Hello,

We make electronic and mechanical components for the hobby and school trade, and we want to turn more of them into finished goods. Please design a line following robot car kit: a small two-motor car that beginners solder together in class and then watch as it follows a dark line on a light floor. There must be no programming and no computer. A pupil with a simple meter should be able to trace the signal from floor to wheel.

We expect to sell 100,000 a year. It is a cheap product and is bought by the class set, so cost matters more than looks.

It must run on two AA cells (IEC R6, up to 14.5 x 50.5 mm), which the school supplies. That makes 3 V, and we rate it at 0.75 W when running. The line is black tape 15 mm wide. The car should make 0.05 to 0.15 m/s along it, so that children can see it steer, and tile joints up to 3 mm wide must not catch it. Ready to run with cells in, it has to fit our tray: 120 mm long, 90 mm wide and 55 mm high. Without cells it may weigh 120 g at most, for postage.

Children will hold a wheel still, and they will short the battery leads. Neither may do harm.

We also want to sell the drive units and wheels loose, so they must interchange with the common "TT" hobby type. That has an output shaft 5.4 mm across, 3.7 mm over two flats and 8.5 mm long, and two M3 clearance holes 17.5 mm apart, 20.5 mm from the axle.

We have our own toolroom, presses, moulding machines, lathes and assembly benches. Regular suppliers do castings, extrusions, circuit boards, springs, rubber, cut sheet and plating, and we buy catalogue hardware and electronics in bulk.

Regards,
Product manager

**Design reasoning**

**What a classroom car has to carry**

The loads are small. The car may weigh 120 g, and two alkaline cells add about 46 g. The finished design is specified at 104 g, so 150 g or 1.47 N with cells, and on a level floor no wheel carries more than half of that, 0.74 N. The hard cases are a wheel held by hand, a shorted lead and a motor starting on tired cells.

**One plate, not two**

The obvious layout is a chassis plate with the circuit board on spacers above it. A second 1.6 mm plate of this outline weighs about 17 g (59 cm² x 0.16 cm x 1.85 g/cm³), which takes 104 g past the 120 g limit. On 5 mm spacers it also lifts the cell tops from 49.5 to 56 mm, over the 55 mm limit. So the circuit board is the chassis. It is FR4, 105 x 72 x 1.6 mm, with the drives hung underneath and the cells on top.

Laying the cells behind the drives would make the car lower. But the drives take 70 mm, the cell holder 31 mm and the nose 20 mm, 121 mm in all, and the limit is 120.

**Motors along the car**

A size 130 brushed motor is cheap and runs on 3 V. It measures 38 mm over its shaft. Two laid across the car end to end take 76 mm and leave 7 mm a side, while the wheel's rim with its screw head needs 7.4 mm. So the motors lie lengthways, 33.6 mm apart, and a crown gear turns the drive through a right angle.

**One motor at a time**

A programmed chip could steer, but a pupil can't follow a signal through it. Two photoresistors under the nose feed a dual comparator in a socket. Each half switches one motor through a PNP transistor, and the wheel on the darker side stops. The photoresistors are 19.4 mm apart, so on a centred 15 mm tape each centre lies 2.2 mm outside the edge. They hang 4.5 mm above the floor, with two red LEDs just ahead of them.

This also helps with the power rating. One free-running motor takes about 0.13 A and the LEDs about 0.06 A, which leaves 0.06 A for driving within 0.25 A. A second motor would pass 0.3 A.

**Forty-eight to one in a flat case**

With one wheel turning, the car's middle moves at half the rim speed. A limit of 0.15 m/s means 0.3 m/s at a 41 mm tyre, or 140 rpm. The motor turns at 5,300 rpm, so the ratio must be at least 38.

I use 8:24, 9:36 and twice 15:30, which makes 48. All are module 0.5, and every gear but the motor's pinion turns on one of two steel pins 11.25 mm apart, so the case is only 18.8 mm wide. The output gear and its flatted shaft are one acetal moulding. It runs in the case wall and on a hardened pin that reaches up inside it.

**Torque at the wheel**

Say a third of the weight rests on the skid with a friction of 0.4. That is 0.2 N of drag, and about 0.2 N at the driven tyre as the car pivots on the other. At 20.5 mm radius this needs 0.004 N m. I estimate the drive at 0.015 N m lasting and 0.04 N m stalled.

The tyre slips at about 0.015 N m (0.74 N x 1.0 x 20.5 mm), so only a hand can stall it. The last mesh then carries 0.04 / 0.0075 = 5.3 N. Over 2.4 mm of face that is about 15 MPa in the tooth, and acetal yields at about 60.

**Hanging the drives**

Each gearbox sits between two steel brackets, 0.8 mm thick. Their shoulders stand on the board, and the gearbox is pushed up against its underside, so the board is gripped between them. Two M3 x 25 screws pass through the outer bracket and the gearbox into the inner bracket.

Loose nuts won't do here. The upper screw lies 2.5 mm under the board and an M3 nut needs 2.75 mm to its flat. So the inner bracket has two tapped collars. Leg and collar together are 1.7 mm deep and pass a 2 mm slot.

**Wheels and skid**

The wheels are ABS with a stock 32 x 4 silicone O-ring as tyre, and the gearboxes clear the floor by 8.75 mm. In front, the car slides on an M5 dome nut. A castor with a 10 mm wheel and 5 mm trail would sweep a 20 mm circle, and the photoresistors leave 14.3 mm between them. The dome's 3.75 mm radius sinks 0.3 mm into a 3 mm joint.

The two motors, 29 g and 38 mm ahead of the axle, outweigh the cells, 46 g and 6 mm behind it, so the nose stays down.

**Cells, contacts and wires**

The ABS holder is fixed with foam tape. Brass eyelets and coiled steel springs are the contacts. The leads are soldered to tags before these are riveted in, so no iron comes near the ABS. They drop through a 3 mm hole in the rear bar. The motor wires run in slack loops to pads under the wings, where an iron reaches past the fitted motor.

A resettable 0.75 A fuse, clamp diodes and chip capacitors are to come ready soldered on the copper side, but aren't in the model yet. The pupil solders only leaded parts and wires.

**How the pieces are made**

At 100,000 cars there are 200,000 of each moulded drive part. That pays for moulds for the gears, cases, wheels, straps and holder, and for one progressive die whose blank serves both brackets. Cases, wheels and holder get draft, 0.6° on most walls. The output shaft and the wheel's bore get none over the shaft's 8.5 mm. Draft would take 0.18 mm off the shaft by its tip, and a shaft without it would be 0.08 mm tight at the end of a drafted bore. This asks for polished moulds and a harder push to eject. Cases and holder also get open windows under their hooks and lips, which saves slides. The wheel's groove does need two, and so do the holes in the holder's end walls.

**Putting it together**

The gearbox builds up from its inner half: pins, first gear, crown gear, motor with its pinion, second gear, output gear, outer half, two screws and the strap. The pupil solders the board, then fits the holder, the skid, the floor LEDs and the photoresistors. Brackets and drives follow, then the wheels, and the motor wires last. A wheel comes off with one screw. After that its drive comes off with two, once the wires are unsoldered.

**Check against the brief**

- Size: met. 105 x 82 x 49.5 mm with cells in, against 120 x 90 x 55 mm.
- Mass: to be tested. It is specified at 104 g without cells.
- Supply of 3 V from two AA cells: met, 2 x 1.5 V. Cells of 14.5 x 50.5 mm fit: each bay is 14.6 mm wide, with 54 mm from plus eyelet to far wall. 0.75 W running: missed on these estimates. Driving takes about 0.09 A (0.87 A x 0.004 / 0.04), which makes 0.28 A or 0.84 W in all. The LEDs' resistors must be raised to save 0.03 A, and the draw then measured.
- Speed: the upper limit is met, since the free speed is 0.12 m/s. The lower limit under load is to be tested.
- Following 15 mm tape: to be tested, with a trimmer for each side.
- Tile joints: to be tested. The dome sinks only 0.3 mm, but one motor has to pull it out again.
- No programming, traceable signal: met. Photoresistors, comparator and transistors all have bare leads above the board.
- Shorted leads: missed. The fuse is meant for the board, where it guards only what comes after it. If the two battery leads themselves touch, 4 A or more flows (3 V / 0.75 ohm, fuse included). Before any kit goes to a school the fuse must move to the holder, between the plus tag and its lead, so that a short between the leads passes through it. Its place and its fixing still have to be worked out: between the holder's end and the wheel's rim only 4.75 mm is free, and both leads already run there. It runs hot once tripped, so its distance from the ABS has to be tested. The model has no fuse yet.
- Held wheel: to be tested. It draws about 0.75 A, which the fuse lets pass, and the motor then makes 1.7 W of heat (0.75² x 3 ohm). If the transistor or the ABS round the motor gets too hot, the fuse must be one that trips at this current.
- TT interchange: the sizes of holes and shaft are met. The two holes are 3.3 mm wide, 17.5 mm apart and 20.5 mm from the axle. The shaft measures 5.4 mm across and 3.7 mm over its flats along all 8.5 mm. The wheel's bore is 5.5 and 3.8 mm, which leaves 0.1 mm of play from end to end. The fit with other makers' parts is to be tested.
- Cost: not costed, which has to be done before release. Standard hardware and one bracket blank keep it down.

Weak spots:

- Cells, springs and fuse have about 0.75 ohm together. With cells at 1.3 V a starting motor leaves the comparator 2.1 V, and it needs 2. Tired cells will make it falter. It needs a comparator that works below 2 V, or less resistance in the supply.
- The switch is 26 mm behind the axle. If it takes 2 N, pressing it tips the car back, so the car must be held.
- The holder's lips grip cells down to 14.0 mm. Thinner ones are held by the springs alone, and whether they stay in with the car upside down is to be tested.

design.py (build123d, millimetres) builds the pieces and their assembly, and ends with product, the parts list, where each made piece names the folder of its shop programs. Its other words: bodies: what moves as one, the first standing still; joins: how the copies of a body hold; joints: a tree, each at 0 in the pose drawn; holds_by: the pair that keeps a setting, or hand, or load; flexible: thin and springy; couples: gears, screws, belts and cables; rolls: how it runs on the floor; cables: drawn only; order: each copy with the way it comes from, and how far; show: about six seconds of the product at work; along: threaded on before the wire is fixed; yearly: how many are made in a year; spec: the ratings, loads, sizes and flows of such a product; drives: what moves each axis; tolerances: datums, sizes and fits that matter, by piece. Part 1 of 2:

FILE: design.py
"""Line following car kit. The circuit board is the chassis; two gear motors hang under it, and a dome nut is its skid.

x runs forward from the board's rear edge, y to the car's left, z up from the floor.
"""
import math

from build123d import *


RIGHT, LEFT = -1, 1
SIDES = (RIGHT, LEFT)
DRAFT, DEEP_DRAFT = 0.6, 2  # degrees, on moulded walls
LEAN = math.tan(math.radians(DRAFT))
SMALL_EDGE = 0.3  # lead-ins and broken edges
UP = (Align.CENTER, Align.CENTER, Align.MIN)
DOWN = (Align.CENTER, Align.CENTER, Align.MAX)

# Wheel and tyre, measured outward from the tyre's middle plane
WHEEL_D, TYRE_CORD, TRACK = 40, 4, 72  # the tyre is a stock O-ring, 32 x 4
TYRE_R = (WHEEL_D - TYRE_CORD) / 2
TYRE_STRETCH = 0.5  # the groove stretches the ring 3%, by this much in radius; it is drawn as bought, and measures 41 when fitted
RIM_D, RIM_BORE, RIM_W, WEB_T = 35, 29.8, 5, 1.3
HUB_D, HUB_L, SHAFT_INSET = 8, 8.4, 1.5  # the shaft's end seats under the nose
NOSE_D, NOSE_H, WHEEL_SCREW_HOLE = 7.4, 3.1, 2.4
RIB_T, STUD_D, STUD_HOLE, STUD_H = 1.2, 3.8, 1.8, 3.3
RIBS, STUD_RADII = 4, (6.5, 11.5)  # two hollow studs on each rib
WHEEL_TURN = -24

# Gearbox ("TT" size, with one shaft end): x from the output axis toward the motor, z along the axle from the split
BOX_REAR, BOX_FRONT, BOX_H, BOX_W, BOX_WALL, BOX_CORNER, BOX_EDGE = -11.25, 25.5, 22.5, 18.8, 1.2, 4, 0.5
NECK_END, NECK_D, NECK_W, CRADLE_PLAY, NOSE_PLAY = 37.5, 22.4, 17.6, 0.2, 0.1
CRUSH_Y, CRUSH_W, CRUSH = 4.8, 0.8, 0.02  # two ribs in each half close on the can's flats, and keep the pinion at its depth in the crown
TAB_L, TAB_W, TAB_T, TAB_HOLE = 5, 5, 1.4, 2.6
MOUNT_X, MOUNT_PITCH, MOUNT_HOLE, MOUNT_BOSS = 20.5, 17.5, 3.3, 5.2
SPARE_X, SPARE_HOLE = 23.8, 1.7
CASE_SCREW_X, CASE_SCREW_Y, CASE_BOSS = 23, 5.5, 4.2
CASE_SCREW_D, CASE_SCREW_L, CASE_HEAD_D, CASE_POINT, CASE_CLEAR, CASE_PILOT = 2, 14, 3.6, (0.6, 1), 2.1, 1.45
PEG_X, PEG_Y, PEG_D, PEG_L, PEG_SOCKET, PEG_BOSS, PEG_PLAY = -8.3, 8.3, 1.8, 2.5, 7.5, 3.7, 0.04
HOOK_X, HOOK_T, HOOK_W, HOOK_BARB, HOOK_GAP, HOOK_WINDOW = 32, 1.3, 4.8, 1.5, 1.4, 1.9
KNOB_D, KNOB_H, KNOB_EDGE, COLLAR_D, COLLAR_H = 4.2, 2, 0.8, 7.6, 0.7
PIN_D, PIN_L, PIN_EDGE, PIN_SEAT, PIN_TIP_PLAY, SEAT_D = 2, 18, 0.2, 1.97, 0.1, 4.4
AXLE_PIN_L = 22  # hardened: with the output gear it bears the wheel's load
PIN_Z, IDLER_SEAT_Z, AXLE_SEAT_Z = -8.5, -6.2, -3.5  # the pins' feet, and the faces that the crown and the first gear run on
SHAFT_D, SHAFT_FLATS, SHAFT_FLAT_L, SHAFT_PLAY, SHAFT_PILOT = 5.4, 3.7, 8.5, 0.1, 1.8  # TT output shaft
BEARING_PLAY, FUNNEL = 0.2, 0.4  # of every gear on its pin and of the shaft in the case; the lead-in by which the outer half finds both

# Gears, 48 to 1, greased: teeth, profile shift and addendum. Heights are z in the gearbox, with the lowest gears on their seats
MODULE, PRESSURE, DEDENDUM, THINNING, GEAR_GAP = 0.5, 20, 1.4, 0.05, 0.1
MOTOR_PINION, CROWN_TEETH = (8, 0.5, 0.8), 24
CROWN_PINION, FIRST_WHEEL = (9, 0.5, 0.8), (36, -0.5, 1.2)  # long teeth: they stay in mesh when both bores' play is taken up
PINION, WHEEL = (15, 0.2, 0.9), (30, -0.2, 1)  # the third and the fourth stage
IDLER_X = MODULE * (PINION[0] + WHEEL[0]) / 2
GEAR_BORE = PIN_D + BEARING_PLAY
PINION_L, PINION_GRIP, PINION_BORE, PINION_BORE_BAND = 5, 4.2, 1.97, 0.035  # it is pressed on until its closed end meets the shaft's; the knurl's crests bite even in the widest bore, warm
CROWN_RADII, CROWN_TIPS = (5.7, 6.1, 6.45), (-1.8, -1.7, -1.7)  # the teeth's inner ends are relieved
CROWN_BACK, CROWN_ROOT, CROWN_HUB_D = -3.8, -2.8, 4
FIRST_WHEEL_Z, SECOND_Z, SECOND_WHEEL_TOP, STACK_TOP = (-5.75, -4.25), 3.15, 4.7, 8.05  # the first wheel runs midway between the idler's seat and the crown's back
DRUM_D, DRUM_TOP, DRUM_POCKET, DRUM_POCKET_TOP = 8.8, 1, (4.2, 6.6), -0.4
OUTPUT_Z, OUTPUT_WHEEL_TOP, THRUST_D = 5.3, 7.7, 8
OUTPUT_BORE_TOP = PIN_Z + AXLE_PIN_L + SMALL_EDGE  # the bore's end keeps the axle pin in its seat

# Size 130 motor, z along its shaft from the can's face. Nose and tail: diameter and length
MOTOR_D, MOTOR_FLATS, CAN_L, CAN_T, MOTOR_L, MOTOR_EDGE = 20.1, 15.1, 20.5, 0.5, 25, 1.5
MOTOR_NOSE, MOTOR_TAIL, MOTOR_SHAFT_D, MOTOR_SHAFT = (6.15, 1.7), (10, 2.3), 2, (-28.6, 9.4)
KNURL_TEETH, KNURL_RISE, KNURL_DEPTH = 16, 0.02, 0.18  # straight, under the pinion: its crests stand proud of the shaft
ROTOR_D, ROTOR_Z, POLE_W, SHOE_T, SLOT_W_ROTOR, AIR_GAP = 13, (-14, -5), 2, 0.9, 2, 0.4
POLES, COIL_RADII, COIL_T, BUSH_PLAY = 3, (2.1, 4.6), 2, 0.05
CAP_WALL, CAN_TAB = 1.2, (2.5, 2)
MAGNET_Z, COMMUTATOR_D, COMMUTATOR_Z = (-16, -3), 3.4, (-23.7, -18)
BRUSH_Z, BRUSH_T, BRUSH_W, BRUSH_L, BRUSH_SLANT = -22.3, 0.2, 1.8, 11.5, 27

# Strap, in the gearbox's frame
STRAP_T, STRAP_W, STRAP_PAD_W, STRAP_START, STRAP_EYE, STRAP_HOLE = 1, 8.5, 11, 29.3, (4.2, 5.4), 4
STRAP_CORNER, STRAP_BEND, STRAP_RIM = 3, 1.5, (0.8, 0.3)  # it runs straight from the cap's edge to the tail boss; a rim stands round each eye
STRAP_PULL = 0.5  # it is moulded this much short at the hooks and again at the motor's tail: stretched 3%, it pulls with about 15 N
STRAP_END = BOX_FRONT + MOTOR_L + MOTOR_TAIL[1] - STRAP_PULL

# Where the drives lie
AXLE_X, AXLE_Z, MOTOR_Y = 31, WHEEL_D / 2, 16.8
SHAFT_END = TRACK / 2 - MOTOR_Y + SHAFT_INSET

# Board
BOARD_L, BOARD_W, BOARD_T = 105, 72, 1.6
WAIST_W, BAR_L, FLARE_X, WING_X, FLARE_R, CORNER_R, ROUTER_R = 57, 9, 80, 89.5, 10, 1, 0.5
BOARD_Z = AXLE_Z + BOX_H / 2
BOARD_TOP = BOARD_Z + BOARD_T
NOTCH_L, SLOT_W, SLOT_PLAY = 11, 2, 0.2
SKID_X, SKID_HOLE = 95.7, 5.3
LEAD_HOLE = (4.5, -27.5, 3)
PLAIN_HOLES = [(SKID_X, 0, SKID_HOLE), LEAD_HOLE, (94.4, -27, 2.5), (3, 11, 2.5)]
BATTERY_PADS = [(14.5, -10.5), (4.7, -9)]  # plus and minus, underneath
MOTOR_PADS = [(84.6, 25.3), (80.4, 26.3)]  # plus and minus of the left motor, underneath, where the iron passes the fitted motor

# Bracket: its shoulders stand on the board. The holes' play lets the gearbox be pushed up against the board before the screws are tightened
BRACKET_X = AXLE_X + MOUNT_X
BRACKET_T, BRACKET_R, BRACKET_W, LEG_W, LEG_DROP = 0.8, 0.6, 14, 10, 11.5
FLANGE_L, FLANGE_RISE, FLANGE_CORNER, FLANGE_HOLE, FLANGE_HOLE_IN, FLANGE_PITCH = 7.5, 2.4, 1.5, 3, 3.8, 7
LEG_HOLES, LEG_HOLE, LEG_CORNER = (MOUNT_PITCH / 2, -3.8, -MOUNT_PITCH / 2), 3.4, 0.5
SHOULDER = BOARD_TOP - AXLE_Z
TAPPED_COLLAR_H = 0.9

# Screws: diameter, length, head diameter, head height, height of its rim, length and end diameter of the point. Nuts: flats, height
MOTOR_SCREW = (3, 25, 5.6, 2.4, 1.3, 0.36, 2.3)
WHEEL_SCREW = (2.2, 7, 4.2, 1.8, 1, 1.76, 0.4)
SKID_SCREW = (5, 30, 9.6, 2.8, 0.6, 0.6, 3.8)
LOCK_NUT, DOME_NUT, DOME_D, DOME_H, DOME_BORE = (8, 4.7), (8, 4), 7.5, 10, 7.5  # ISO 4032 and DIN 1587, M5
SKID_TURN = 20
DOME_THREAD = SKID_SCREW[1] + DOME_H - BOARD_TOP  # the dome nut is locked by running it home into its thread's run-out

# Holder for two IEC R6 (AA) cells, 14.5 x 50.5, which the user adds
HOLDER_X, HOLDER_L, HOLDER_H, HOLDER_WALL, HOLDER_END, HOLDER_FLOOR, HOLDER_CORNER = 25.2, 57.5, 13.8, 1.1, 1.3, 1.1, 4.5
BAY_D = 14.6
HOLDER_W, CELL_Z = 2 * (BAY_D + HOLDER_WALL), HOLDER_FLOOR + BAY_D / 2
END_Y = HOLDER_L / 2 - HOLDER_END  # the end walls' inner faces
SIDE_H, LIP_H, LIP_Y, LIP_SLOPE, LIP_CORNER, HOLDER_EDGE = 7.2, HOLDER_H, (9.5, 25), 1.2, 1.2, 0.4  # the lips curl far enough to grip a cell of 14.0
LIP_WINDOW, SHUT_OFF = 3.2, 3  # the floor is open under each lip
DIVIDER, FLOOR_HOLE = (1, 0.8), 2.2
RAMP_W, RAMP_Z, RAMP_ANGLE, RAMP_WINDOW = 5, CELL_Z + 2.9, 30, 1.8  # over each plus contact: it leads the cell's pip onto the eyelet
CONTACTS = {"minus": (-BAY_D / 2, RIGHT), "plus": (BAY_D / 2, RIGHT), "bridge": (-BAY_D / 2, LEFT)}
WIRE_HOLE_X, WIRE_HOLE_Z, WIRE_HOLE = 2.6, 4.4, 2
TAPE = (30, 54, 1)
HOLDER_Z = BOARD_TOP + TAPE[2]
SPOT_FACE = (5, 0.2)  # outside, round each eyelet's hole
EYELET_GRIP = HOLDER_END - CELL_Z * LEAN - SPOT_FACE[1]  # the end wall at the cells' axis
EYELET_D, EYELET_HOLE, EYELET_BORE, EYELET_FLANGE, EYELET_ROLL, EYELET_T = 2.6, 2.7, 2, 4.8, 4, 0.4
TAG_L, TAG_W, TAG_T, TAG_EYE, TAG_TURN = 5.8, 2, 0.5, 0.8, 40  # each lead is soldered to a tag, before that is riveted in
SPRING_WIRE, EYE_R = 0.5, 1.6  # nickel plated carbon steel: 0.2 ohm in both springs together
MINUS_CONE = (4, 3.3, 3.5, 3.5)  # base radius, tip radius, turns, pitch
BRIDGE_CONE = (4.6, 2.3, 4.5, 3.1)

# The board's parts: each kind's drill and leads, pin 1 first; then each part's kind, x, y and turn
GRID, LEAD_D, LEAD_TAIL = 2.54, 0.6, 1
LEADS = {
    "resistor": (0.8, [(-1.5 * GRID, 0), (1.5 * GRID, 0)]),
    "socket": (0.8, [(s * k * GRID, s * 1.5 * GRID) for s in (1, -1) for k in (1.5, 0.5, -0.5, -1.5)]),
    "transistor": (0.8, [(-GRID, 0), (0, 0), (GRID, 0)]),
    "led": (0.9, [(-GRID / 2, 0), (GRID / 2, 0)]),
    "capacitor": (0.8, [(-1, 0), (1, 0)]),
    "photoresistor": (0.8, [(-1.7, 0), (1.7, 0)]),
    "trimmer": (1.0, [(-2.5, 2.5), (0, -2.5), (2.5, 2.5)]),
    "switch": (0.9, [(x, y) for y in (2.5, -2.5) for x in (-2, 0, 2)]),
}


def pair(right, left, kind, x, y, turn_right, turn_left):
    return {right: (kind, x, -y, turn_right), left: (kind, x, y, turn_left)}


PARTS = {
    "U1": ("socket", 66.6, 0, 0),
    "SW1": ("switch", 4.7, 0, -90),
    "D3": ("led", 86.6, 0, 0),
    "R10": ("resistor", 74.3, 0, 90),
    "R9": ("resistor", 77.4, 0, 90),
    "R15": ("resistor", 80.5, 0, 90),
    **pair("Q1", "Q2", "transistor", 77, 7.4, 180, 0),
    **pair("RV1", "RV2", "trimmer", 5.5, 21, 0, 180),
    **pair("R3", "R4", "resistor", 83.6, 10.3, -90, 90),
    **pair("R7", "R8", "resistor", 87.4, 10.3, -90, 90),
    **pair("R11", "R12", "resistor", 87.7, 20.1, -90, 90),
    **pair("R5", "R6", "resistor", 91, 20.1, -90, 90),
    **pair("D1", "D2", "led", 90.3, 31.5, 90, -90),
    **pair("C1", "C2", "capacitor", 97.6, 16.2, 0, 0),
    **pair("D4", "D5", "led", 99.7, 9.7, 180, 180),
    **pair("R13", "R14", "photoresistor", 92.9, 9.7, -90, 90),
}
SOCKET, SOCKET_CHANNEL, SOCKET_MOUTH, SOCKET_GRIP = (10.2, 10, 4), (5, 1), (1.7, 1, 0.6), 0.03  # DIP-8
CHIP, CHIP_Z, CHIP_DRAFT, CHIP_NOTCH, LEG_T, LEG_L, LEG_SHOULDER = (9.3, 6.4, 3.3), 4.3, 7, (1, 0.6), 0.3, 2.8, 1.4
TO92_D, TO92_FLAT, TO92_H, TO92_Z = 4.8, 1.3, 4.6, 5.4
CAP_D, CAP_H, CAP_SLEEVE, CAP_EDGE, CRIMP_Z, CRIMP_DEPTH = 4.3, 7.5, 0.15, 0.6, 1.6, 0.35
LED_5, LED_3, LED_FLANGE = (5, 8.4), (3, 5.2), (0.8, 1)  # diameter and height
FLOOR_LED_DROP, FLOOR_LED_BACK = 13, 1.9  # under the nose
EYE, EYE_HEIGHT = (5.1, 4.3, 2), 4.5
EYE_DROP = BOARD_Z - EYE_HEIGHT - EYE[2]
SWITCH, STEM, STEM_TOP, STEM_NECK, BUTTON, PLUNGER_TOP = (7, 7, 6.5), 3, 9, 2, (3, 2.4, 1), 12  # behind the holder
SWITCH_BASE, SWITCH_CLASP = (6.4, 6.4, 2.8), 3  # the cover stands over its base, and clasps it on two sides
SWITCH_TRAVEL, SLIDER, SLIDER_Z, UNIT_PLAY = 2, (4, 4, 1), 4, 0.1
TRIMMER, TRIMMER_Z, DIAL, DIAL_SLOT = (6.4, 6.8, 2.2), 2, (6, 1.8), (4, 0.8, 1)  # behind the holder
SPINDLE_D, SPINDLE_HEAD = 2.4, (3.2, 0.5)
WIRE_D = 1.2


def on_board(ref, below=False):
    """Where a part stands: on the board's top, or upside down on its underside."""
    _, x, y, turn = PARTS[ref]
    return Pos(x, y, BOARD_Z if below else BOARD_TOP) * Rot(0, 0, turn) * Rot(180 * below, 0, 0)


def leads(ref):
    return [(on_board(ref) * Pos(*p)).position - (0, 0, BOARD_TOP) for p in LEADS[PARTS[ref][0]][1]]


def both(x, y, z=0):
    return [(x, side * y, z) for side in SIDES]


def polar(r, degrees):
    return r * math.cos(math.radians(degrees)), r * math.sin(math.radians(degrees))


def flatted(d, flats, turn=0):
    """A circle with two flats: the section of the motor and of the output shaft."""
    with BuildSketch() as section:
        Circle(d / 2)
        Rectangle(d + 1, flats, rotation=turn, mode=Mode.INTERSECT)
    return section.sketch


def rod(d, low, high, draft=0):
    """A round boss, pin or hole along z."""
    with BuildPart() as made:
        with BuildSketch(Plane.XY.offset(low)):
            Circle(d / 2)
        extrude(amount=high - low, taper=draft)
    return made.part


def lead_in(d, z, way, size=SMALL_EDGE):
    """The chamfer at the mouth of a hole that starts at z and runs up (1) or down (-1)."""
    with BuildPart() as made:
        with Locations(Plane((0, 0, z), z_dir=(0, 0, way))):
            Cone(d / 2 + size, d / 2 - size, 2 * size, align=UP)
    return made.part


# ---------------------------------------------------------------- chassis

def board_outline():
    with BuildSketch() as outline:
        with BuildLine():
            Polyline((0, 0), (0, BOARD_W / 2), (BAR_L, BOARD_W / 2), (BAR_L, WAIST_W / 2), (FLARE_X, WAIST_W / 2))
            RadiusArc((FLARE_X, WAIST_W / 2), (WING_X, BOARD_W / 2), -FLARE_R)
            mirror(about=Plane.XZ)
            ThreePointArc((WING_X, BOARD_W / 2), (BOARD_L, 0), (WING_X, -BOARD_W / 2))
        make_face()
        fillet([v for v in outline.vertices() if v.X <= BAR_L and abs(v.Y) > 1], CORNER_R)
        with Locations(*both(BRACKET_X, WAIST_W / 2)):  # notches for the outer brackets
            RectangleRounded(NOTCH_L, WAIST_W - 2 * (MOTOR_Y + BOX_W / 2 - SLOT_PLAY), ROUTER_R, mode=Mode.SUBTRACT)
        with Locations(*both(BRACKET_X, MOTOR_Y - BOX_W / 2 + SLOT_PLAY - SLOT_W / 2)):  # slots for the inner ones
            RectangleRounded(NOTCH_L, SLOT_W, ROUTER_R, mode=Mode.SUBTRACT)
    return outline.sketch


def make_board():
    with BuildPart() as board:
        extrude(board_outline(), BOARD_T, dir=(0, 0, 1))
        for x, y, d in PLAIN_HOLES:
            with Locations((x, y)):
                Hole(d / 2)
        for kind, (drill, _) in LEADS.items():
            with Locations(*[p for ref in PARTS if PARTS[ref][0] == kind for p in leads(ref)]):
                Hole(drill / 2)
    return board.part


def make_bracket():
    """The outer one. The leg lies on the gearbox at y = 0, with z = 0 between its screws; the flange points to +y."""
    top = SHOULDER + FLANGE_RISE
    with BuildPart() as bracket:
        with BuildSketch(Plane.YZ) as angle:
            Polygon((0, -LEG_DROP), (0, top - BRACKET_T), (FLANGE_L - BRACKET_T, top - BRACKET_T), (FLANGE_L - BRACKET_T, top),
                    (-BRACKET_T, top), (-BRACKET_T, -LEG_DROP), align=None)
            fillet(angle.vertices().sort_by_distance((0, top - BRACKET_T))[0], BRACKET_R)
            fillet(angle.vertices().sort_by_distance((-BRACKET_T, top))[0], BRACKET_R + BRACKET_T)
        extrude(amount=BRACKET_W / 2, both=True)
        with BuildSketch(Plane.XZ):  # the leg is narrower than the flange
            with Locations(*[(side * BRACKET_W / 2, SHOULDER) for side in SIDES]):
                RectangleRounded(BRACKET_W - LEG_W, 2 * SHOULDER + LEG_DROP, LEG_CORNER, align=(Align.CENTER, Align.MAX))
            with Locations(*[(0, z) for z in LEG_HOLES]):
                Circle(LEG_HOLE / 2)
        extrude(amount=BRACKET_T, mode=Mode.SUBTRACT)
        fillet(bracket.edges().filter_by(Axis.Z).group_by(Axis.Y)[-1], FLANGE_CORNER)
        fillet(bracket.edges().filter_by(Axis.Y).group_by(Axis.Z)[0], LEG_CORNER)
        with Locations((0, FLANGE_HOLE_IN - BRACKET_T, top)), GridLocations(FLANGE_PITCH, 0, 2, 1):
            Hole(FLANGE_HOLE / 2, BRACKET_T)
    return bracket.part


def make_tapped_bracket():
    """The inner one: the same blank, with a tapped collar for each motor screw."""
    thread_d = MOTOR_SCREW[0]
    with BuildPart() as bracket:
        add(make_bracket())
        with BuildSketch(Plane.XZ), GridLocations(0, MOUNT_PITCH, 1, 2):
            Circle((thread_d + BRACKET_T) / 2)
            Circle(thread_d / 2, mode=Mode.SUBTRACT)
        extrude(amount=BRACKET_T + TAPPED_COLLAR_H)
    return bracket.part


# ---------------------------------------------------------------- wheels

def make_wheel():
    web_top = WEB_T - RIM_W / 2
    with BuildPart() as wheel:
        add(rod(RIM_D, -RIM_W / 2, RIM_W / 2))
        Torus(TYRE_R + TYRE_STRETCH, TYRE_CORD / 2, mode=Mode.SUBTRACT)
        add(rod(RIM_BORE, RIM_W / 2, web_top, DEEP_DRAFT), mode=Mode.SUBTRACT)
        add(rod(NOSE_D, NOSE_H, web_top, -DRAFT))
        add(rod(HUB_D, -HUB_L, web_top, -DRAFT))
        with BuildSketch(Plane.XY.offset(web_top)):
            for turn in (0, 90):
                Rectangle(RIM_BORE + WEB_T, RIB_T, rotation=turn)
        extrude(amount=RIM_W / 2 - web_top, taper=DRAFT)
        with PolarLocations(0, RIBS), Locations(*[(r, 0) for r in STUD_RADII]):
            add(rod(STUD_D, web_top, STUD_H, DRAFT))
            add(rod(STUD_HOLE, STUD_H, web_top, DRAFT), mode=Mode.SUBTRACT)
        with BuildSketch(Plane.XY.offset(SHAFT_INSET - SHAFT_FLAT_L)):  # TT output shaft
            add(flatted(SHAFT_D + SHAFT_PLAY, SHAFT_FLATS + SHAFT_PLAY))
        extrude(amount=SHAFT_FLAT_L, mode=Mode.SUBTRACT)  # without draft, to fit other makers' shafts
        add(rod(SHAFT_D + 2 * SHAFT_PLAY, -HUB_L, SHAFT_INSET - SHAFT_FLAT_L + SMALL_EDGE), mode=Mode.SUBTRACT)  # clears the shaft's shoulder
        Hole(WHEEL_SCREW_HOLE / 2)
    return wheel.part


def make_tyre():
    with BuildPart() as tyre:
        Torus(TYRE_R, TYRE_CORD / 2)
    return tyre.part


# ---------------------------------------------------------------- gear motor

def box_plan(inset):
    """The gear case seen along the axle, so far inside its outline."""
    with BuildSketch() as plan:
        with Locations(((BOX_REAR + BOX_FRONT) / 2, 0)):
            Rectangle(BOX_FRONT - BOX_REAR - 2 * inset, BOX_H - 2 * inset)
        fillet(plan.vertices().group_by(Axis.X)[0], BOX_CORNER - inset)
    return plan.sketch


def cored(d, depth=BOX_W / 2):
    """A hole of this size at the roof's inner face, or at its floor, that widens toward the split."""
    waist = min(depth, BOX_W / 2 - BOX_WALL)
    with BuildPart() as hole:
        add(rod(d, waist, 0, -DRAFT))
        add(rod(d, 0, depth))
    return hole.part


def motor_room():
    """The cradle's bore, with a drafted floor for the can's face."""
    with BuildPart() as room:
        with BuildSketch(Plane.YZ.offset(BOX_FRONT - BOX_WALL)):
            add(flatted(MOTOR_D + CRADLE_PLAY, MOTOR_FLATS + CRADLE_PLAY))
        extrude(amount=MOTOR_L)
        split(bisect_by=Plane((BOX_FRONT, 0, MOTOR_FLATS / 2), z_dir=(1, 0, -LEAN)))
    return room.part


def gearbox_shell():
    """What both halves share: case, motor cradle, hook, tab and bosses, standing on the split."""
    top, roof, neck = BOX_W / 2, BOX_W / 2 - BOX_WALL, NECK_W / 2
    with BuildPart() as bosses:
        for x, y, d in ((MOUNT_X, MOUNT_PITCH / 2, MOUNT_BOSS), (SPARE_X, MOUNT_PITCH / 2, CASE_BOSS), (CASE_SCREW_X, CASE_SCREW_Y, CASE_BOSS), (PEG_X, PEG_Y, PEG_BOSS)):
            with Locations(*both(x, y)):
                add(rod(d, 0, roof, -DRAFT))
    with BuildPart() as room:
        extrude(box_plan(BOX_WALL), roof, taper=DRAFT)
        add(bosses.part, mode=Mode.SUBTRACT)
    with BuildPart() as cradle:
        with BuildSketch(Plane.YZ.offset(BOX_FRONT - BOX_WALL)):
            add(flatted(NECK_D, NECK_W))
        extrude(amount=NECK_END - BOX_FRONT + BOX_WALL)
        with BuildSketch():
            Rectangle(2 * NECK_END, 2 * BOX_H)
        extrude(amount=top, taper=DRAFT, mode=Mode.INTERSECT)
    with BuildPart() as half:
        extrude(box_plan(0), top, taper=DRAFT)
        fillet(half.faces().sort_by(Axis.Z)[-1].edges(), BOX_EDGE)
        add(cradle.part)
        add([room.part.solids().sort_by(SortBy.VOLUME)[-1], motor_room()], mode=Mode.SUBTRACT)
        with Locations(*both(BOX_FRONT + BOX_WALL, CRUSH_Y, MOTOR_FLATS / 2 - CRUSH)):
            Box(NECK_END - BOX_FRONT - 2 * BOX_WALL, CRUSH_W, CRADLE_PLAY, align=(Align.MIN, Align.CENTER, Align.MIN))
        with BuildSketch():
            with Locations((BOX_REAR, 0)):
                Rectangle(TAB_L, TAB_W, align=(Align.MAX, Align.CENTER))
                Rectangle(BOX_WALL / 2, TAB_W, align=(Align.MIN, Align.CENTER))
            with Locations((BOX_REAR - TAB_L / 2, 0)):
                Circle(TAB_HOLE / 2, mode=Mode.SUBTRACT)
        extrude(amount=TAB_T)
        with BuildSketch(Plane.XZ):  # hook for the strap
            with Locations((HOOK_X, neck)):
                Polygon((0, 0), (HOOK_T, 0), (HOOK_T, HOOK_GAP + HOOK_T / 2), (HOOK_T / 2, HOOK_GAP + HOOK_T), (-HOOK_BARB, HOOK_GAP + HOOK_T),
                        (-HOOK_BARB, HOOK_GAP), (0, HOOK_GAP), align=None)
        extrude(amount=HOOK_W / 2, both=True)
        with Locations((HOOK_X, 0, neck)):  # the window through which the barb is moulded
            Box(HOOK_WINDOW, HOOK_W + BOX_WALL, 2 * BOX_WALL, align=(Align.MAX, Align.CENTER, Align.MAX), mode=Mode.SUBTRACT)
        with Locations((BOX_FRONT, 0, 0)):  # seat of the motor's nose
            Cylinder((MOTOR_NOSE[0] + NOSE_PLAY) / 2, 4 * BOX_WALL, rotation=(0, 90, 0), mode=Mode.SUBTRACT)
        for x, d in ((MOUNT_X, MOUNT_HOLE), (SPARE_X, SPARE_HOLE)):
            with Locations(*both(x, MOUNT_PITCH / 2)):
                add(cored(d), mode=Mode.SUBTRACT)
    return half.part


def make_outer_half():
    top, roof = BOX_W / 2, BOX_W / 2 - BOX_WALL
    with BuildPart() as half:
        add(gearbox_shell())
        add(rod(COLLAR_D, top, top + COLLAR_H))
        Hole((SHAFT_D + BEARING_PLAY) / 2)
        add(lead_in(SHAFT_D + BEARING_PLAY, roof, 1, FUNNEL), mode=Mode.SUBTRACT)
        with Locations((IDLER_X, 0)):  # the knob holds the idler pin's end
            add(rod(KNOB_D, top, top + KNOB_H, DEEP_DRAFT))
            add(rod(PIN_D + PIN_TIP_PLAY, 0, PIN_Z + PIN_L + SMALL_EDGE), mode=Mode.SUBTRACT)
            add(lead_in(PIN_D + PIN_TIP_PLAY, roof, 1, FUNNEL), mode=Mode.SUBTRACT)
        fillet(half.faces().filter_by(Plane.XY).sort_by_distance((IDLER_X, 0, top + KNOB_H))[0].edges(), KNOB_EDGE)
        with Locations(*both(PEG_X, PEG_Y)):
            add(rod(PEG_D, -PEG_L, 0))
        chamfer(half.edges().group_by(Axis.Z)[0], SMALL_EDGE)
        with Locations(*both(CASE_SCREW_X, CASE_SCREW_Y, top)):
            CounterSinkHole(CASE_CLEAR / 2, CASE_HEAD_D / 2 + GEAR_GAP, counter_sink_angle=90)
        with Locations(*both(CASE_SCREW_X, CASE_SCREW_Y)):
            add(cored(CASE_CLEAR), mode=Mode.SUBTRACT)
    return half.part


def make_inner_half():
    with BuildPart() as half:
        add(gearbox_shell())
        for x, seat_z in ((0, AXLE_SEAT_Z), (IDLER_X, IDLER_SEAT_Z)):  # seats of the two pins
            with Locations((x, 0)):
                add(rod(SEAT_D, -seat_z, BOX_W / 2 - BOX_WALL, -DRAFT))
                add(rod(PIN_SEAT, 0, -PIN_Z), mode=Mode.SUBTRACT)
                add(lead_in(PIN_SEAT, -seat_z, 1), mode=Mode.SUBTRACT)
        with Locations(*both(PEG_X, PEG_Y)):
            add(cored(PEG_D + PEG_PLAY, PEG_SOCKET), mode=Mode.SUBTRACT)
            add(lead_in(PEG_D + PEG_PLAY + 2 * PEG_SOCKET * LEAN, 0, 1), mode=Mode.SUBTRACT)
        with Locations(*both(CASE_SCREW_X, CASE_SCREW_Y)):
            add(cored(CASE_PILOT), mode=Mode.SUBTRACT)
    return half.part


def half_tooth(gear, r):
    """Half the angle, in degrees, that an involute tooth takes up at this radius."""
    teeth, shift, _ = gear
    alpha = math.radians(PRESSURE)
    there = math.acos(min(1, MODULE * teeth / 2 * math.cos(alpha) / r))
    at_pitch = (math.pi / 2 + 2 * shift * math.tan(alpha) - THINNING / MODULE) / teeth
    return math.degrees(at_pitch + math.tan(alpha) - alpha - math.tan(there) + there)


def tip_radius(gear):
    teeth, shift, addendum = gear
    return MODULE * (teeth / 2 + shift + addendum)


def spur(gear, low, high):
    """An involute spur gear between two heights, with a tooth on +x."""
    teeth, shift, _ = gear
    root, tip = MODULE * (teeth / 2 - DEDENDUM + shift), tip_radius(gear)
    start = max(root, MODULE * teeth / 2 * math.cos(math.radians(PRESSURE)))
    radii, foot = [start + (tip - start) * k for k in (0, 0.12, 0.35, 0.65, 1)], half_tooth(gear, start)
    with BuildLine() as tooth:
        for side in SIDES:
            Spline([polar(r, side * half_tooth(gear, r)) for r in radii])
            if start > root:
                Line(polar(root, side * foot), polar(start, side * foot))
        CenterArc((0, 0), tip, -half_tooth(gear, tip), 2 * half_tooth(gear, tip))
        CenterArc((0, 0), root, foot, 360 / teeth - 2 * foot)
    with BuildPart() as wheel:
        with BuildSketch(Plane.XY.offset(low)):
            add(Face(Wire([edge.rotate(Axis.Z, 360 * k / teeth) for k in range(teeth) for edge in tooth.edges()])))
        extrude(amount=high - low, dir=(0, 0, 1))
    return wheel.part


def make_motor_pinion():
    with BuildPart() as pinion:
        add(spur(MOTOR_PINION, 0, PINION_L))
        add(rod(PINION_BORE, 0, PINION_GRIP), mode=Mode.SUBTRACT)
        add(lead_in(PINION_BORE, 0, 1), mode=Mode.SUBTRACT)
    return pinion.part


def crown_tooth():
    """At each radius the crown's tooth is the rack that rolls with the motor's pinion there."""
    with BuildPart() as tooth:
        for r, top in zip(CROWN_RADII, CROWN_TIPS):
            rolling = r * MOTOR_PINION[0] / CROWN_TEETH
            lean = math.tan(math.acos(MODULE * MOTOR_PINION[0] / 2 * math.cos(math.radians(PRESSURE)) / rolling))
            width = rolling * math.radians(180 / MOTOR_PINION[0] - half_tooth(MOTOR_PINION, rolling)) - THINNING
            foot, tip = (width - (z + rolling) * lean for z in (CROWN_ROOT, top))
            with BuildSketch(Plane.YZ.offset(r)):
                Polygon((-foot, CROWN_ROOT), (foot, CROWN_ROOT), (tip, top), (-tip, top), align=None)
        loft(ruled=True)
    return tooth.part


def make_crown_gear():
    with BuildPart() as gear:
        add(spur(CROWN_PINION, IDLER_SEAT_Z, CROWN_BACK))
        add(rod(2 * (CROWN_RADII[-1] + GEAR_GAP), CROWN_BACK, CROWN_ROOT))
        add(rod(CROWN_HUB_D, CROWN_ROOT, SECOND_Z - GEAR_GAP, DRAFT))
        with PolarLocations(0, CROWN_TEETH):
            add(crown_tooth())
        Hole(GEAR_BORE / 2)
        add(lead_in(GEAR_BORE, IDLER_SEAT_Z, 1), mode=Mode.SUBTRACT)
    return gear.part


def make_first_gear():
    """Runs loose on the output axis, and reaches past the motor's pinion to the second gear. Its drum hangs over the axle pin's seat."""
    with BuildPart() as gear:
        add(spur(FIRST_WHEEL, *FIRST_WHEEL_Z))
        add(rod(DRUM_D, FIRST_WHEEL_Z[1], DRUM_TOP, DRAFT))
        add(spur(PINION, DRUM_TOP, OUTPUT_Z - GEAR_GAP))
        add(rod(DRUM_POCKET[1], FIRST_WHEEL_Z[0], DRUM_POCKET_TOP, DRAFT), mode=Mode.SUBTRACT)
        add(rod(DRUM_POCKET[0], AXLE_SEAT_Z, DRUM_POCKET_TOP, -DRAFT))
        Hole(GEAR_BORE / 2)
        add(lead_in(GEAR_BORE, AXLE_SEAT_Z, 1), mode=Mode.SUBTRACT)
    return gear.part


def make_second_gear():
    with BuildPart() as gear:
        add(spur(WHEEL, SECOND_Z, SECOND_WHEEL_TOP))
        add(spur(PINION, SECOND_WHEEL_TOP, STACK_TOP))
        Hole(GEAR_BORE / 2)
        add(lead_in(GEAR_BORE, SECOND_Z, 1), mode=Mode.SUBTRACT)
    return gear.part


def make_output_gear():
    with BuildPart() as gear:
        add(spur(WHEEL, OUTPUT_Z, OUTPUT_WHEEL_TOP))
        add(rod(THRUST_D, OUTPUT_WHEEL_TOP, STACK_TOP))
        add(rod(SHAFT_D, STACK_TOP, SHAFT_END - SHAFT_FLAT_L))
        with BuildSketch(Plane.XY.offset(SHAFT_END - SHAFT_FLAT_L)):
            add(flatted(SHAFT_D, SHAFT_FLATS))
        extrude(amount=SHAFT_FLAT_L)  # without draft, to fit other makers' wheels
        chamfer(gear.faces().sort_by(Axis.Z)[-1].edges(), SMALL_EDGE)
        add(rod(GEAR_BORE, OUTPUT_Z, OUTPUT_BORE_TOP), mode=Mode.SUBTRACT)
        add(lead_in(GEAR_BORE, OUTPUT_Z, 1), mode=Mode.SUBTRACT)
        add(rod(SHAFT_PILOT, SHAFT_END, OUTPUT_BORE_TOP, DRAFT), mode=Mode.SUBTRACT)
    return gear.part


def dowel(length):
    with BuildPart() as pin:
        Cylinder(PIN_D / 2, length, align=UP)
        chamfer(pin.edges().filter_by(GeomType.CIRCLE), PIN_EDGE)
    return pin.part


def make_gear_pin():
    return dowel(PIN_L)


def make_axle_pin():
    return dowel(AXLE_PIN_L)


def strap_loop(out):
    """What the strap encloses, seen from above; out is measured from its inner face."""
    with BuildSketch(Plane.XZ) as loop:
        half = [(STRAP_START, NECK_W / 2 + out), (NECK_END + STRAP_T, NECK_W / 2 + out), (STRAP_END + out, MOTOR_FLATS / 2 + out)]
        Polygon(*[(x, -z) for x, z in half], *half[::-1], align=None)
        chamfer(loop.vertices().group_by(Axis.X)[-1], STRAP_CORNER + (2 - math.sqrt(2)) * out)
        fillet(loop.vertices().sort_by(Axis.X)[-4:], STRAP_BEND + out)
    return loop.sketch


def make_strap():
    rim_w, rim_h = STRAP_RIM
    eye = (HOOK_X + STRAP_PULL + STRAP_EYE[0] / 2, 0)
    with BuildPart() as strap:
        extrude(strap_loop(STRAP_T), STRAP_PAD_W / 2, both=True)
        with BuildSketch(), Locations(eye):
            RectangleRounded(*(size + 2 * rim_w for size in STRAP_EYE), rim_w)
        extrude(amount=NECK_W / 2 + STRAP_T + rim_h, both=True)
        extrude(strap_loop(0), STRAP_PAD_W, both=True, mode=Mode.SUBTRACT)
        with BuildSketch():
            half = [(STRAP_START, STRAP_PAD_W / 2), (NECK_END, STRAP_PAD_W / 2), (NECK_END + STRAP_T, STRAP_W / 2), (STRAP_END + STRAP_T, STRAP_W / 2)]
            Polygon(*[(x, -y) for x, y in half], *half[::-1], align=None)
            with Locations(eye):
                Rectangle(*STRAP_EYE, mode=Mode.SUBTRACT)
        extrude(amount=BOX_W, both=True, mode=Mode.INTERSECT)
        with Locations((STRAP_END, 0, 0)):  # clears the rotor's tail
            Cylinder(STRAP_HOLE / 2, 4 * STRAP_T, rotation=(0, 90, 0), mode=Mode.SUBTRACT)
    return strap.part


def can_tabs():
    """Two tabs of the can that are staked into the end cap."""
    with BuildPart() as tabs:
        with BuildSketch(Plane.XY.offset(-CAN_L)):
            Circle(MOTOR_D / 2)
            Circle(MOTOR_D / 2 - CAN_T, mode=Mode.SUBTRACT)
            Rectangle(2 * MOTOR_D, CAN_TAB[0], mode=Mode.INTERSECT)
        extrude(amount=-CAN_TAB[1])
    return tabs.part


def make_motor_can():
    with BuildPart() as can:
        extrude(flatted(MOTOR_D, MOTOR_FLATS), -CAN_L)
        fillet(can.faces().sort_by(Axis.Z)[-1].edges(), 2 * CAN_T)
        with BuildSketch(Plane.XY.offset(-CAN_T)):
            add(flatted(MOTOR_D - 2 * CAN_T, MOTOR_FLATS - 2 * CAN_T))
        extrude(amount=-CAN_L, mode=Mode.SUBTRACT)
        add(can_tabs())
        add(rod(MOTOR_NOSE[0], 0, MOTOR_NOSE[1]))  # with the front bush
        Hole((MOTOR_SHAFT_D + BUSH_PLAY) / 2)
    return can.part


def make_motor_magnet():
    with BuildPart() as magnet:
        with BuildSketch(Plane.XY.offset(MAGNET_Z[0])):
            Circle(MOTOR_D / 2 - CAN_T)
            Circle(ROTOR_D / 2 + AIR_GAP, mode=Mode.SUBTRACT)
            Rectangle(MOTOR_D, ROTOR_D - SHOE_T, align=(Align.MIN, Align.CENTER), mode=Mode.INTERSECT)
        extrude(amount=MAGNET_Z[1] - MAGNET_Z[0])
    return magnet.part


BRUSH_PLACES = [Pos(0, 0, BRUSH_Z) * Rot(0, 0, -side * BRUSH_SLANT) * Pos(side * (COMMUTATOR_D + BRUSH_T + BUSH_PLAY) / 2, 0) for side in SIDES]


def make_motor_brush():
    """A leaf that lies on the commutator and ends outside as the solder tag."""
    with BuildPart() as brush:
        with BuildSketch(Plane.YZ):
            SlotCenterPoint((BRUSH_L / 2 - BRUSH_W / 2, 0), (0, 0), BRUSH_W)
            with Locations((BRUSH_L - BRUSH_W, 0)):
                Circle(BRUSH_W / 4, mode=Mode.SUBTRACT)
        extrude(amount=BRUSH_T / 2, both=True)
    return brush.part


def make_motor_cap():
    with BuildPart() as cap:
        with BuildSketch(Plane.XY.offset(-CAN_L)):
            add(flatted(MOTOR_D, MOTOR_FLATS))
        extrude(amount=CAN_L - MOTOR_L)
        fillet(cap.faces().sort_by(Axis.Z)[0].edges(), MOTOR_EDGE)
        with BuildSketch(Plane.XY.offset(-CAN_L)):
            add(flatted(MOTOR_D - 2 * CAP_WALL, MOTOR_FLATS - 2 * CAP_WALL))
        extrude(amount=CAN_L - MOTOR_L + CAP_WALL, mode=Mode.SUBTRACT)
        add(can_tabs(), mode=Mode.SUBTRACT)
        add(rod(MOTOR_TAIL[0], -MOTOR_L - MOTOR_TAIL[1], -MOTOR_L))  # with the rear bush
        Hole((MOTOR_SHAFT_D + BUSH_PLAY) / 2)
        with Locations(*BRUSH_PLACES):
            add(make_motor_brush(), mode=Mode.SUBTRACT)
    return cap.part


def knurl():
    """The shaft's end: V grooves between narrow crests, and a lead-in."""
    crest = MOTOR_SHAFT_D / 2 + KNURL_RISE
    with BuildPart() as end:
        add(rod(2 * crest, MOTOR_SHAFT[1] - PINION_GRIP, MOTOR_SHAFT[1]))
        chamfer(end.faces().sort_by(Axis.Z)[-1].edges(), SMALL_EDGE)
        with BuildSketch(Plane.XY.offset(MOTOR_SHAFT[1])), PolarLocations(crest, KNURL_TEETH):
            RegularPolygon(KNURL_DEPTH, 4)
        extrude(amount=-PINION_GRIP, mode=Mode.SUBTRACT)
    return end.part


def make_motor_rotor():
    """Shaft, three-pole stack and commutator."""
    with BuildPart() as rotor:
        with BuildSketch(Plane.XY.offset(ROTOR_Z[0])):
            Circle(ROTOR_D / 2)
            Circle(ROTOR_D / 2 - SHOE_T, mode=Mode.SUBTRACT)
            with PolarLocations(ROTOR_D / 2, POLES, 180 / POLES):
                Rectangle(4 * SHOE_T, SLOT_W_ROTOR, mode=Mode.SUBTRACT)
            with PolarLocations(0, POLES):
                Rectangle((ROTOR_D - SHOE_T) / 2, POLE_W, align=(Align.MIN, Align.CENTER))
            Circle(COMMUTATOR_D / 2)
        extrude(amount=ROTOR_Z[1] - ROTOR_Z[0])
        add(rod(MOTOR_SHAFT_D, MOTOR_SHAFT[0], MOTOR_SHAFT[1] - PINION_GRIP))
        add(knurl())
        add(rod(COMMUTATOR_D, *COMMUTATOR_Z))
        add(rod(COMMUTATOR_D, ROTOR_Z[1], -CAN_T - GEAR_GAP))  # spacer
    return rotor.part


def make_motor_winding():
    """One wire, wound round the three poles in turn."""
    stack = ROTOR_Z[1] - ROTOR_Z[0]
    with BuildPart() as coil:
        with BuildSketch(Plane.YZ.offset(COIL_RADII[0])):
            with Locations((0, sum(ROTOR_Z) / 2)):
                RectangleRounded(POLE_W + 2 * COIL_T, stack + 2 * COIL_T, COIL_T)
                Rectangle(POLE_W, stack, mode=Mode.SUBTRACT)
        extrude(amount=COIL_RADII[1] - COIL_RADII[0])
    with BuildPart() as winding:
        with PolarLocations(0, POLES):
            add(coil.part)
        with BuildSketch(Plane.XY.offset(ROTOR_Z[0] - COIL_T)):  # the turns that cross from pole to pole
            Circle(sum(COIL_RADII) / 2)
            Circle(COMMUTATOR_D / 2, mode=Mode.SUBTRACT)
        extrude(amount=COIL_T / 2)
    return winding.part


# ---------------------------------------------------------------- cell holder

def side_wall_x(z):
    return HOLDER_W / 2 - z * LEAN


def holder_lips():
    """The front wall's two curls over the cell."""
    with BuildPart() as lips:
        with BuildSketch(Plane.XZ):
            with Locations((BAY_D / 2, CELL_Z)):
                Circle(side_wall_x(CELL_Z) - BAY_D / 2)
                Circle(BAY_D / 2, mode=Mode.SUBTRACT)
                Rectangle(BAY_D, BAY_D, align=(Align.MIN, Align.MIN), mode=Mode.INTERSECT)
            Polygon((BAY_D, 0), (side_wall_x(0), 0), (side_wall_x(CELL_Z), CELL_Z), (BAY_D, CELL_Z), align=None)
        extrude(amount=HOLDER_L, both=True)
        with BuildSketch(Plane.YZ) as tongues:
            with Locations(*[(side * sum(LIP_Y) / 2, SIDE_H) for side in SIDES]):
                Trapezoid(LIP_Y[1] - LIP_Y[0], LIP_H - SIDE_H, math.degrees(math.atan2(LIP_H - SIDE_H, LIP_SLOPE)), align=(Align.CENTER, Align.MIN))
            fillet(tongues.vertices().group_by(Axis.Y)[-1], LIP_CORNER)
        extrude(amount=HOLDER_W, mode=Mode.INTERSECT)
    return lips.part


def lip_windows():
    """The room under the front wall's curls, which is moulded from below."""
    tip = BAY_D / 2 + math.sqrt((BAY_D / 2) ** 2 - (LIP_H - CELL_Z) ** 2)
    with BuildPart() as room:
        with BuildSketch(Plane.XZ):
            with BuildLine():
                Polyline((tip, LIP_H), (BAY_D - LIP_WINDOW, 0), (side_wall_x(-CELL_Z) - HOLDER_WALL, 0), (BAY_D, CELL_Z))
                RadiusArc((BAY_D, CELL_Z), (tip, LIP_H), -BAY_D / 2)
            make_face()
        extrude(amount=HOLDER_L, both=True)
        with BuildSketch(Plane.YZ):
            with Locations(*[(side * sum(LIP_Y) / 2, 0) for side in SIDES]):
                Trapezoid(LIP_Y[1] - LIP_Y[0] + LIP_SLOPE, HOLDER_H, 90 - SHUT_OFF, align=(Align.CENTER, Align.MIN))
        extrude(amount=HOLDER_W, mode=Mode.INTERSECT)
    return room.part


def holder_ramp():
    """On the right end wall, over the plus contact; it stands as far out as the eyelet's flange."""
    out = TAG_T + EYELET_T
    with BuildPart() as ramp:
        with BuildSketch(Plane.YZ.offset(CONTACTS["plus"][0])), Locations((-END_Y, RAMP_Z)):
            Polygon((out, 0), (-SMALL_EDGE, (out + SMALL_EDGE) / math.tan(math.radians(RAMP_ANGLE))), (-SMALL_EDGE, CELL_Z - RAMP_Z), (out, CELL_Z - RAMP_Z), align=None)
        extrude(amount=RAMP_W / 2, both=True)
    return ramp.part


def ramp_window():
    """The room under the ramp, which is moulded from below; the riveting anvil comes up through it."""
    spread = RAMP_Z * math.tan(math.radians(SHUT_OFF))
    with BuildPart() as room:
        for z, more in ((0, spread), (RAMP_Z, 0)):
            with BuildSketch(Plane.XY.offset(z)), Locations((CONTACTS["plus"][0], LEAN * (z - CELL_Z) - END_Y)):
                Rectangle(RAMP_W + 2 * more, RAMP_WINDOW + more, align=(Align.CENTER, Align.MIN))
        loft()
    return room.part

def holder_holes():
    """Both end walls are alike: two holes for eyelets, with their spot faces, and two for leads."""
    with BuildPart() as holes:
        with PolarLocations(0, 2):
            with Locations(*[(side * BAY_D / 2, -END_Y - EYELET_GRIP, CELL_Z) for side in SIDES]):
                Cylinder(EYELET_HOLE / 2, 2 * HOLDER_END, rotation=(90, 0, 0))
                Cylinder(SPOT_FACE[0] / 2, HOLDER_END, rotation=(90, 0, 0), align=UP)
            with Locations(*[(side * WIRE_HOLE_X, -END_Y - EYELET_GRIP, WIRE_HOLE_Z) for side in SIDES]):
                Cylinder(WIRE_HOLE / 2, 2 * HOLDER_END, rotation=(90, 0, 0))
    return holes.part


def make_holder():
    with BuildPart() as holder:
        with BuildSketch():
            Rectangle(HOLDER_W, HOLDER_L)
        extrude(amount=HOLDER_H, taper=DRAFT)
        fillet(holder.edges().group_by(Axis.Z)[-1].sort_by(SortBy.LENGTH)[-2:], HOLDER_CORNER)
        ends = holder.faces().sort_by(Axis.Y)
        fillet([edge for end in (ends[0], ends[-1]) for edge in end.edges().sort_by(Axis.Z)[1:]], HOLDER_EDGE)
        with BuildSketch(Plane.YZ):  # the end walls' inner faces pass through END_Y at the cells' axis
            half = [(END_Y + LEAN * (z - CELL_Z), z) for z in (HOLDER_FLOOR, 2 * HOLDER_H)]
            Polygon(*half, *[(-y, z) for y, z in half[::-1]], align=None)
        between = extrude(amount=HOLDER_W, both=True, mode=Mode.PRIVATE)
        with BuildSketch(Plane.XZ):
            half = [(BAY_D - LEAN * SIDE_H, HOLDER_FLOOR), (BAY_D - LEAN * HOLDER_FLOOR, SIDE_H), (HOLDER_W, SIDE_H), (HOLDER_W, 2 * HOLDER_H)]
            Polygon(*half, *[(-x, z) for x, z in half[::-1]], align=None)
            with Locations((0, HOLDER_FLOOR)):
                Rectangle(*DIVIDER, align=(Align.CENTER, Align.MIN), mode=Mode.SUBTRACT)
        add(extrude(amount=HOLDER_L, both=True, mode=Mode.PRIVATE) & between, mode=Mode.SUBTRACT)
        with PolarLocations(0, 2):
            add(holder_lips())
            add(lip_windows(), mode=Mode.SUBTRACT)
            add(holder_ramp())
            add(ramp_window(), mode=Mode.SUBTRACT)
        with GridLocations(BAY_D, 0, 2, 1):  # for those who screw the holder on
            Hole(FLOOR_HOLE / 2)
        add(holder_holes(), mode=Mode.SUBTRACT)
    return holder.part


def make_tape():
    with BuildPart() as tape:
        with BuildSketch():
            RectangleRounded(*TAPE[:2], CORNER_R)
        extrude(amount=TAPE[2])
    return tape.part


def cone(base, tip, turns, pitch):
    """Quarter turns that narrow from base to tip, and a closing turn: (radius, pitch) each."""
    count = round(4 * turns)
    return [(round(base + (tip - base) * k / count, 2), pitch) for k in range(count)] + [(tip, 2.5 * SPRING_WIRE)] * 3 + [(tip, 0)]


# Each spring starts as an eye round its eyelet: the angle at which it starts, then quarter turns, or the length of a straight
BRIDGE_SLOPE = math.degrees(math.asin((BRIDGE_CONE[0] - EYE_R) / BAY_D))
MINUS_SPRING = (-90, [(EYE_R, 0)] * 3 + [((EYE_R + MINUS_CONE[0]) / 2, 0)] * 2 + cone(*MINUS_CONE))
BRIDGE_SPRING = (-BRIDGE_SLOPE, [(EYE_R, 0)] * 3 + [polar(BAY_D, BRIDGE_SLOPE)[0]] + [(BRIDGE_CONE[0], 0)] * 2 + cone(*BRIDGE_CONE))


def spring_path(angle, steps):
    """The wire's centre line: it starts half a wire above z = 0 and coils counter-clockwise about +z, in arcs that run smoothly into each other."""
    at, heading, path = Vector(*polar(EYE_R, angle), SPRING_WIRE / 2), Vector(polar(1, angle + 90)), []
    for step in steps:
        if isinstance(step, tuple):
            (r, pitch), angle = step, angle + 90
            leaving = Vector(*polar(8 * r, angle + 90), pitch).normalized()
            path.append(Edge.make_tangent_arc(at, heading, at + (heading + leaving) * r * math.tan(math.radians(heading.get_angle(leaving) / 2))))
        else:
            path.append(Edge.make_line(at, at + heading * step))
        at, heading = path[-1] @ 1, path[-1] % 1
    return path


def wound(angle, steps):
    path = spring_path(angle, steps)
    with BuildPart() as spring:
        with BuildSketch(Plane(path[0] @ 0, z_dir=path[0] % 0)):
            Circle(SPRING_WIRE / 2)
        sweep(path=Wire(path))
    return spring.part


def make_minus_spring():
    return wound(*MINUS_SPRING)


def make_bridge_spring():
    return wound(*BRIDGE_SPRING)


def rolled_eyelet(stack):
    """As rolled over; z = 0 is the wall's inner face, and stack is what lies on it under the flange."""
    with BuildPart() as eyelet:
        add(rod(EYELET_FLANGE, stack, stack + EYELET_T))
        add(rod(EYELET_ROLL, -EYELET_GRIP - EYELET_T, -EYELET_GRIP))
        add(rod(EYELET_D, -EYELET_GRIP, stack))
        Hole(EYELET_BORE / 2)
        for face in (-1, 0):
            fillet(eyelet.faces().sort_by(Axis.Z)[face].edges(), SMALL_EDGE)
    return eyelet.part


def make_eyelet():
    return rolled_eyelet(TAG_T)


def make_minus_eyelet():
    return rolled_eyelet(TAG_T + SPRING_WIRE)


def make_solder_tag():
    """Its eye lies over the lead's hole in the end wall."""
    with BuildPart() as tag:
        with BuildSketch():
            Circle(EYELET_FLANGE / 2)
            SlotCenterPoint((TAG_L / 2, 0), (TAG_L, 0), TAG_W)
            Circle(EYELET_HOLE / 2, mode=Mode.SUBTRACT)
            with Locations((TAG_L, 0)):
                Circle(TAG_EYE / 2, mode=Mode.SUBTRACT)
        extrude(amount=TAG_T)
    return tag.part


# ---------------------------------------------------------------- bought electronic parts, standing on z = 0
# Short leads are drawn as one piece with their part's body

def pins(kind, top):
    """A part's leads, from its body down through the board."""
    with BuildPart() as made:
        with Locations(*LEADS[kind][1]):
            add(rod(LEAD_D, -BOARD_T - LEAD_TAIL, top))
    return made.part


def bent_lead(aside, top):
    """A lead that slants from its hole to the body, which stands so far aside."""
    with BuildPart() as lead:
        for x, z in ((0, -BOARD_T - LEAD_TAIL), (0, 0), (aside, top)):
            with BuildSketch(Plane.XY.offset(z)), Locations((x, 0)):
                Circle(LEAD_D / 2)
        loft(ruled=True)
    return lead.part


def make_socket():
    with BuildPart() as socket:
        Box(*SOCKET, align=UP)
        with Locations((0, 0, SOCKET[2])):
            Box(SOCKET[0], *SOCKET_CHANNEL, align=DOWN, mode=Mode.SUBTRACT)
            with Locations(*LEADS["socket"][1]):
                Box(*SOCKET_MOUTH, align=DOWN, mode=Mode.SUBTRACT)
                Box(LEAD_D, LEG_T - SOCKET_GRIP, LEG_L + SMALL_EDGE, align=DOWN, mode=Mode.SUBTRACT)
        add(pins("socket", 0))
    return socket.part


def make_comparator():
    with BuildPart() as chip:
        with BuildSketch(Plane.XY.offset(CHIP_Z + CHIP[2] / 2)):
            Rectangle(*CHIP[:2])
        extrude(amount=CHIP[2] / 2, both=True, taper=CHIP_DRAFT)
        with Locations((CHIP[0] / 2, 0, CHIP_Z + CHIP[2])):  # pin 1 is at the notch
            Hole(*CHIP_NOTCH)
    return chip.part


def make_comparator_legs():
    row, knee, heel = 1.5 * GRID, CHIP_Z + (CHIP[2] + LEG_T) / 2, SOCKET[2] - SOCKET_MOUTH[2]
    out = row + LEG_T / 2
    with BuildPart() as leg:
        with BuildSketch(Plane.YZ) as bend:
            Polygon((CHIP[1] / 2, knee - LEG_T), (out - LEG_T, knee - LEG_T), (out - LEG_T, heel), (out, heel), (out, knee), (CHIP[1] / 2, knee), align=None)
            fillet(bend.vertices().sort_by_distance((out, knee))[0], 1.5 * LEG_T)
        extrude(amount=LEG_SHOULDER / 2, both=True)
        with Locations((0, row, SOCKET[2])):
            Box(LEAD_D, LEG_T, LEG_L, align=DOWN)
    with BuildPart() as legs:
        with PolarLocations(0, 2), GridLocations(GRID, 0, 4, 1):
            add(leg.part)
    return legs.part


def make_transistor():
    with BuildPart() as body:
        with BuildSketch(Plane.XY.offset(TO92_Z)):
            Circle(TO92_D / 2)
            with Locations((0, -TO92_FLAT)):
                Rectangle(TO92_D, TO92_D, align=(Align.CENTER, Align.MAX), mode=Mode.SUBTRACT)
        extrude(amount=TO92_H)
        chamfer(body.faces().sort_by(Axis.Z)[-1].edges(), SMALL_EDGE)
        for x, y in LEADS["transistor"][1]:  # the legs spread from half the grid
            with Locations((x, y)):
                add(bent_lead(-x / 2, TO92_Z))
    return body.part


def capacitor_body(inset):
    with BuildPart() as body:
        add(rod(CAP_D - 2 * inset, inset, CAP_H - inset))
        fillet(body.edges().filter_by(GeomType.CIRCLE), CAP_EDGE - inset)
        with Locations((0, 0, CRIMP_Z)):  # the crimp over the bung
            Torus(CAP_D / 2 + CAP_EDGE - CRIMP_DEPTH, CAP_EDGE + inset, mode=Mode.SUBTRACT)
    return body.part


def make_capacitor():
    with BuildPart() as can:
        add(capacitor_body(CAP_SLEEVE))
        add(pins("capacitor", CAP_SLEEVE))
    return can.part


def make_capacitor_sleeve():
    with BuildPart() as sleeve:
        add(capacitor_body(0))
        add(capacitor_body(CAP_SLEEVE), mode=Mode.SUBTRACT)
        Hole(CAP_D / 3)
    return sleeve.part


def lens(size, z):
    d, height = size
    with BuildPart() as made:
        add(rod(d, z, z + height - d / 2))
        with Locations((0, 0, z + height - d / 2)):
            Sphere(d / 2, arc_size1=0, align=UP)
        add(rod(d + LED_FLANGE[0], z, z + LED_FLANGE[1]))
    return made.part


def make_power_led():
    with BuildPart() as led:
        add(lens(LED_5, 0))
        add(pins("led", 0))
    return led.part


def make_run_led():
    with BuildPart() as led:
        add(lens(LED_3, 0))
        add(pins("led", 0))
    return led.part


def make_floor_led():
    with BuildPart() as led:
        with Locations((FLOOR_LED_BACK, 0)):
            add(lens(LED_5, FLOOR_LED_DROP))
    return led.part


def make_floor_led_lead():
    return bent_lead(FLOOR_LED_BACK, FLOOR_LED_DROP)


def make_photoresistor():
    with BuildPart() as cell:
        with BuildSketch(Plane.XY.offset(EYE_DROP)):
            add(flatted(*EYE[:2]))
        extrude(amount=EYE[2])
        fillet(cell.faces().sort_by(Axis.Z)[-1].edges(), SMALL_EDGE)
    return cell.part


def make_photoresistor_lead():
    return rod(LEAD_D, -BOARD_T - LEAD_TAIL, EYE_DROP)


def make_switch():
    with BuildPart() as body:
        Box(*SWITCH_BASE, align=UP)
        Box(SWITCH[0], SWITCH_CLASP, SWITCH_BASE[2], align=UP)
        with Locations((0, 0, SWITCH[2])):
            Box(*SWITCH[:2], SWITCH[2] - SWITCH_BASE[2], align=DOWN)
        chamfer(body.faces().sort_by(Axis.Z)[-1].edges(), SMALL_EDGE)
        with Locations((0, 0, SLIDER_Z - SWITCH_TRAVEL)):
            Box(SLIDER[0] + UNIT_PLAY, SLIDER[1] + UNIT_PLAY, SWITCH_TRAVEL + SLIDER[2], align=UP, mode=Mode.SUBTRACT)
            Box(STEM + UNIT_PLAY, STEM + UNIT_PLAY, SWITCH[2], align=UP, mode=Mode.SUBTRACT)
        add(pins("switch", 0))
    return body.part


def make_switch_plunger():
    with BuildPart() as plunger:
        with Locations((0, 0, SLIDER_Z)):
            Box(*SLIDER, align=UP)
            Box(STEM, STEM, STEM_TOP - SLIDER_Z, align=UP)
            Box(STEM_NECK, BUTTON[1], PLUNGER_TOP - SLIDER_Z, align=UP)
        with Locations((0, 0, PLUNGER_TOP)):
            Box(*BUTTON, align=DOWN)
    return plunger.part


def make_trimmer():
    with BuildPart() as body:
        with BuildSketch(Plane.XY.offset(TRIMMER_Z)):
            RectangleRounded(*TRIMMER[:2], CORNER_R)
            Circle((SPINDLE_D + UNIT_PLAY) / 2, mode=Mode.SUBTRACT)
        extrude(amount=TRIMMER[2])
        add(pins("trimmer", TRIMMER_Z))
        with Locations(*LEADS["trimmer"][1]):  # the legs' shoulders stand on the board
            Box(LEG_SHOULDER, LEAD_D, TRIMMER_Z, align=UP)
    return body.part


def make_trimmer_dial():
    seat = TRIMMER_Z + TRIMMER[2]
    with BuildPart() as dial:
        add(rod(DIAL[0], seat, seat + DIAL[1]))
        add(rod(SPINDLE_D, TRIMMER_Z, seat))
        add(rod(SPINDLE_HEAD[0], TRIMMER_Z - SPINDLE_HEAD[1], TRIMMER_Z))
        with Locations((0, 0, seat + DIAL[1])), PolarLocations(0, 2, angular_range=180):
            Box(*DIAL_SLOT, align=DOWN, mode=Mode.SUBTRACT)
    return dial.part
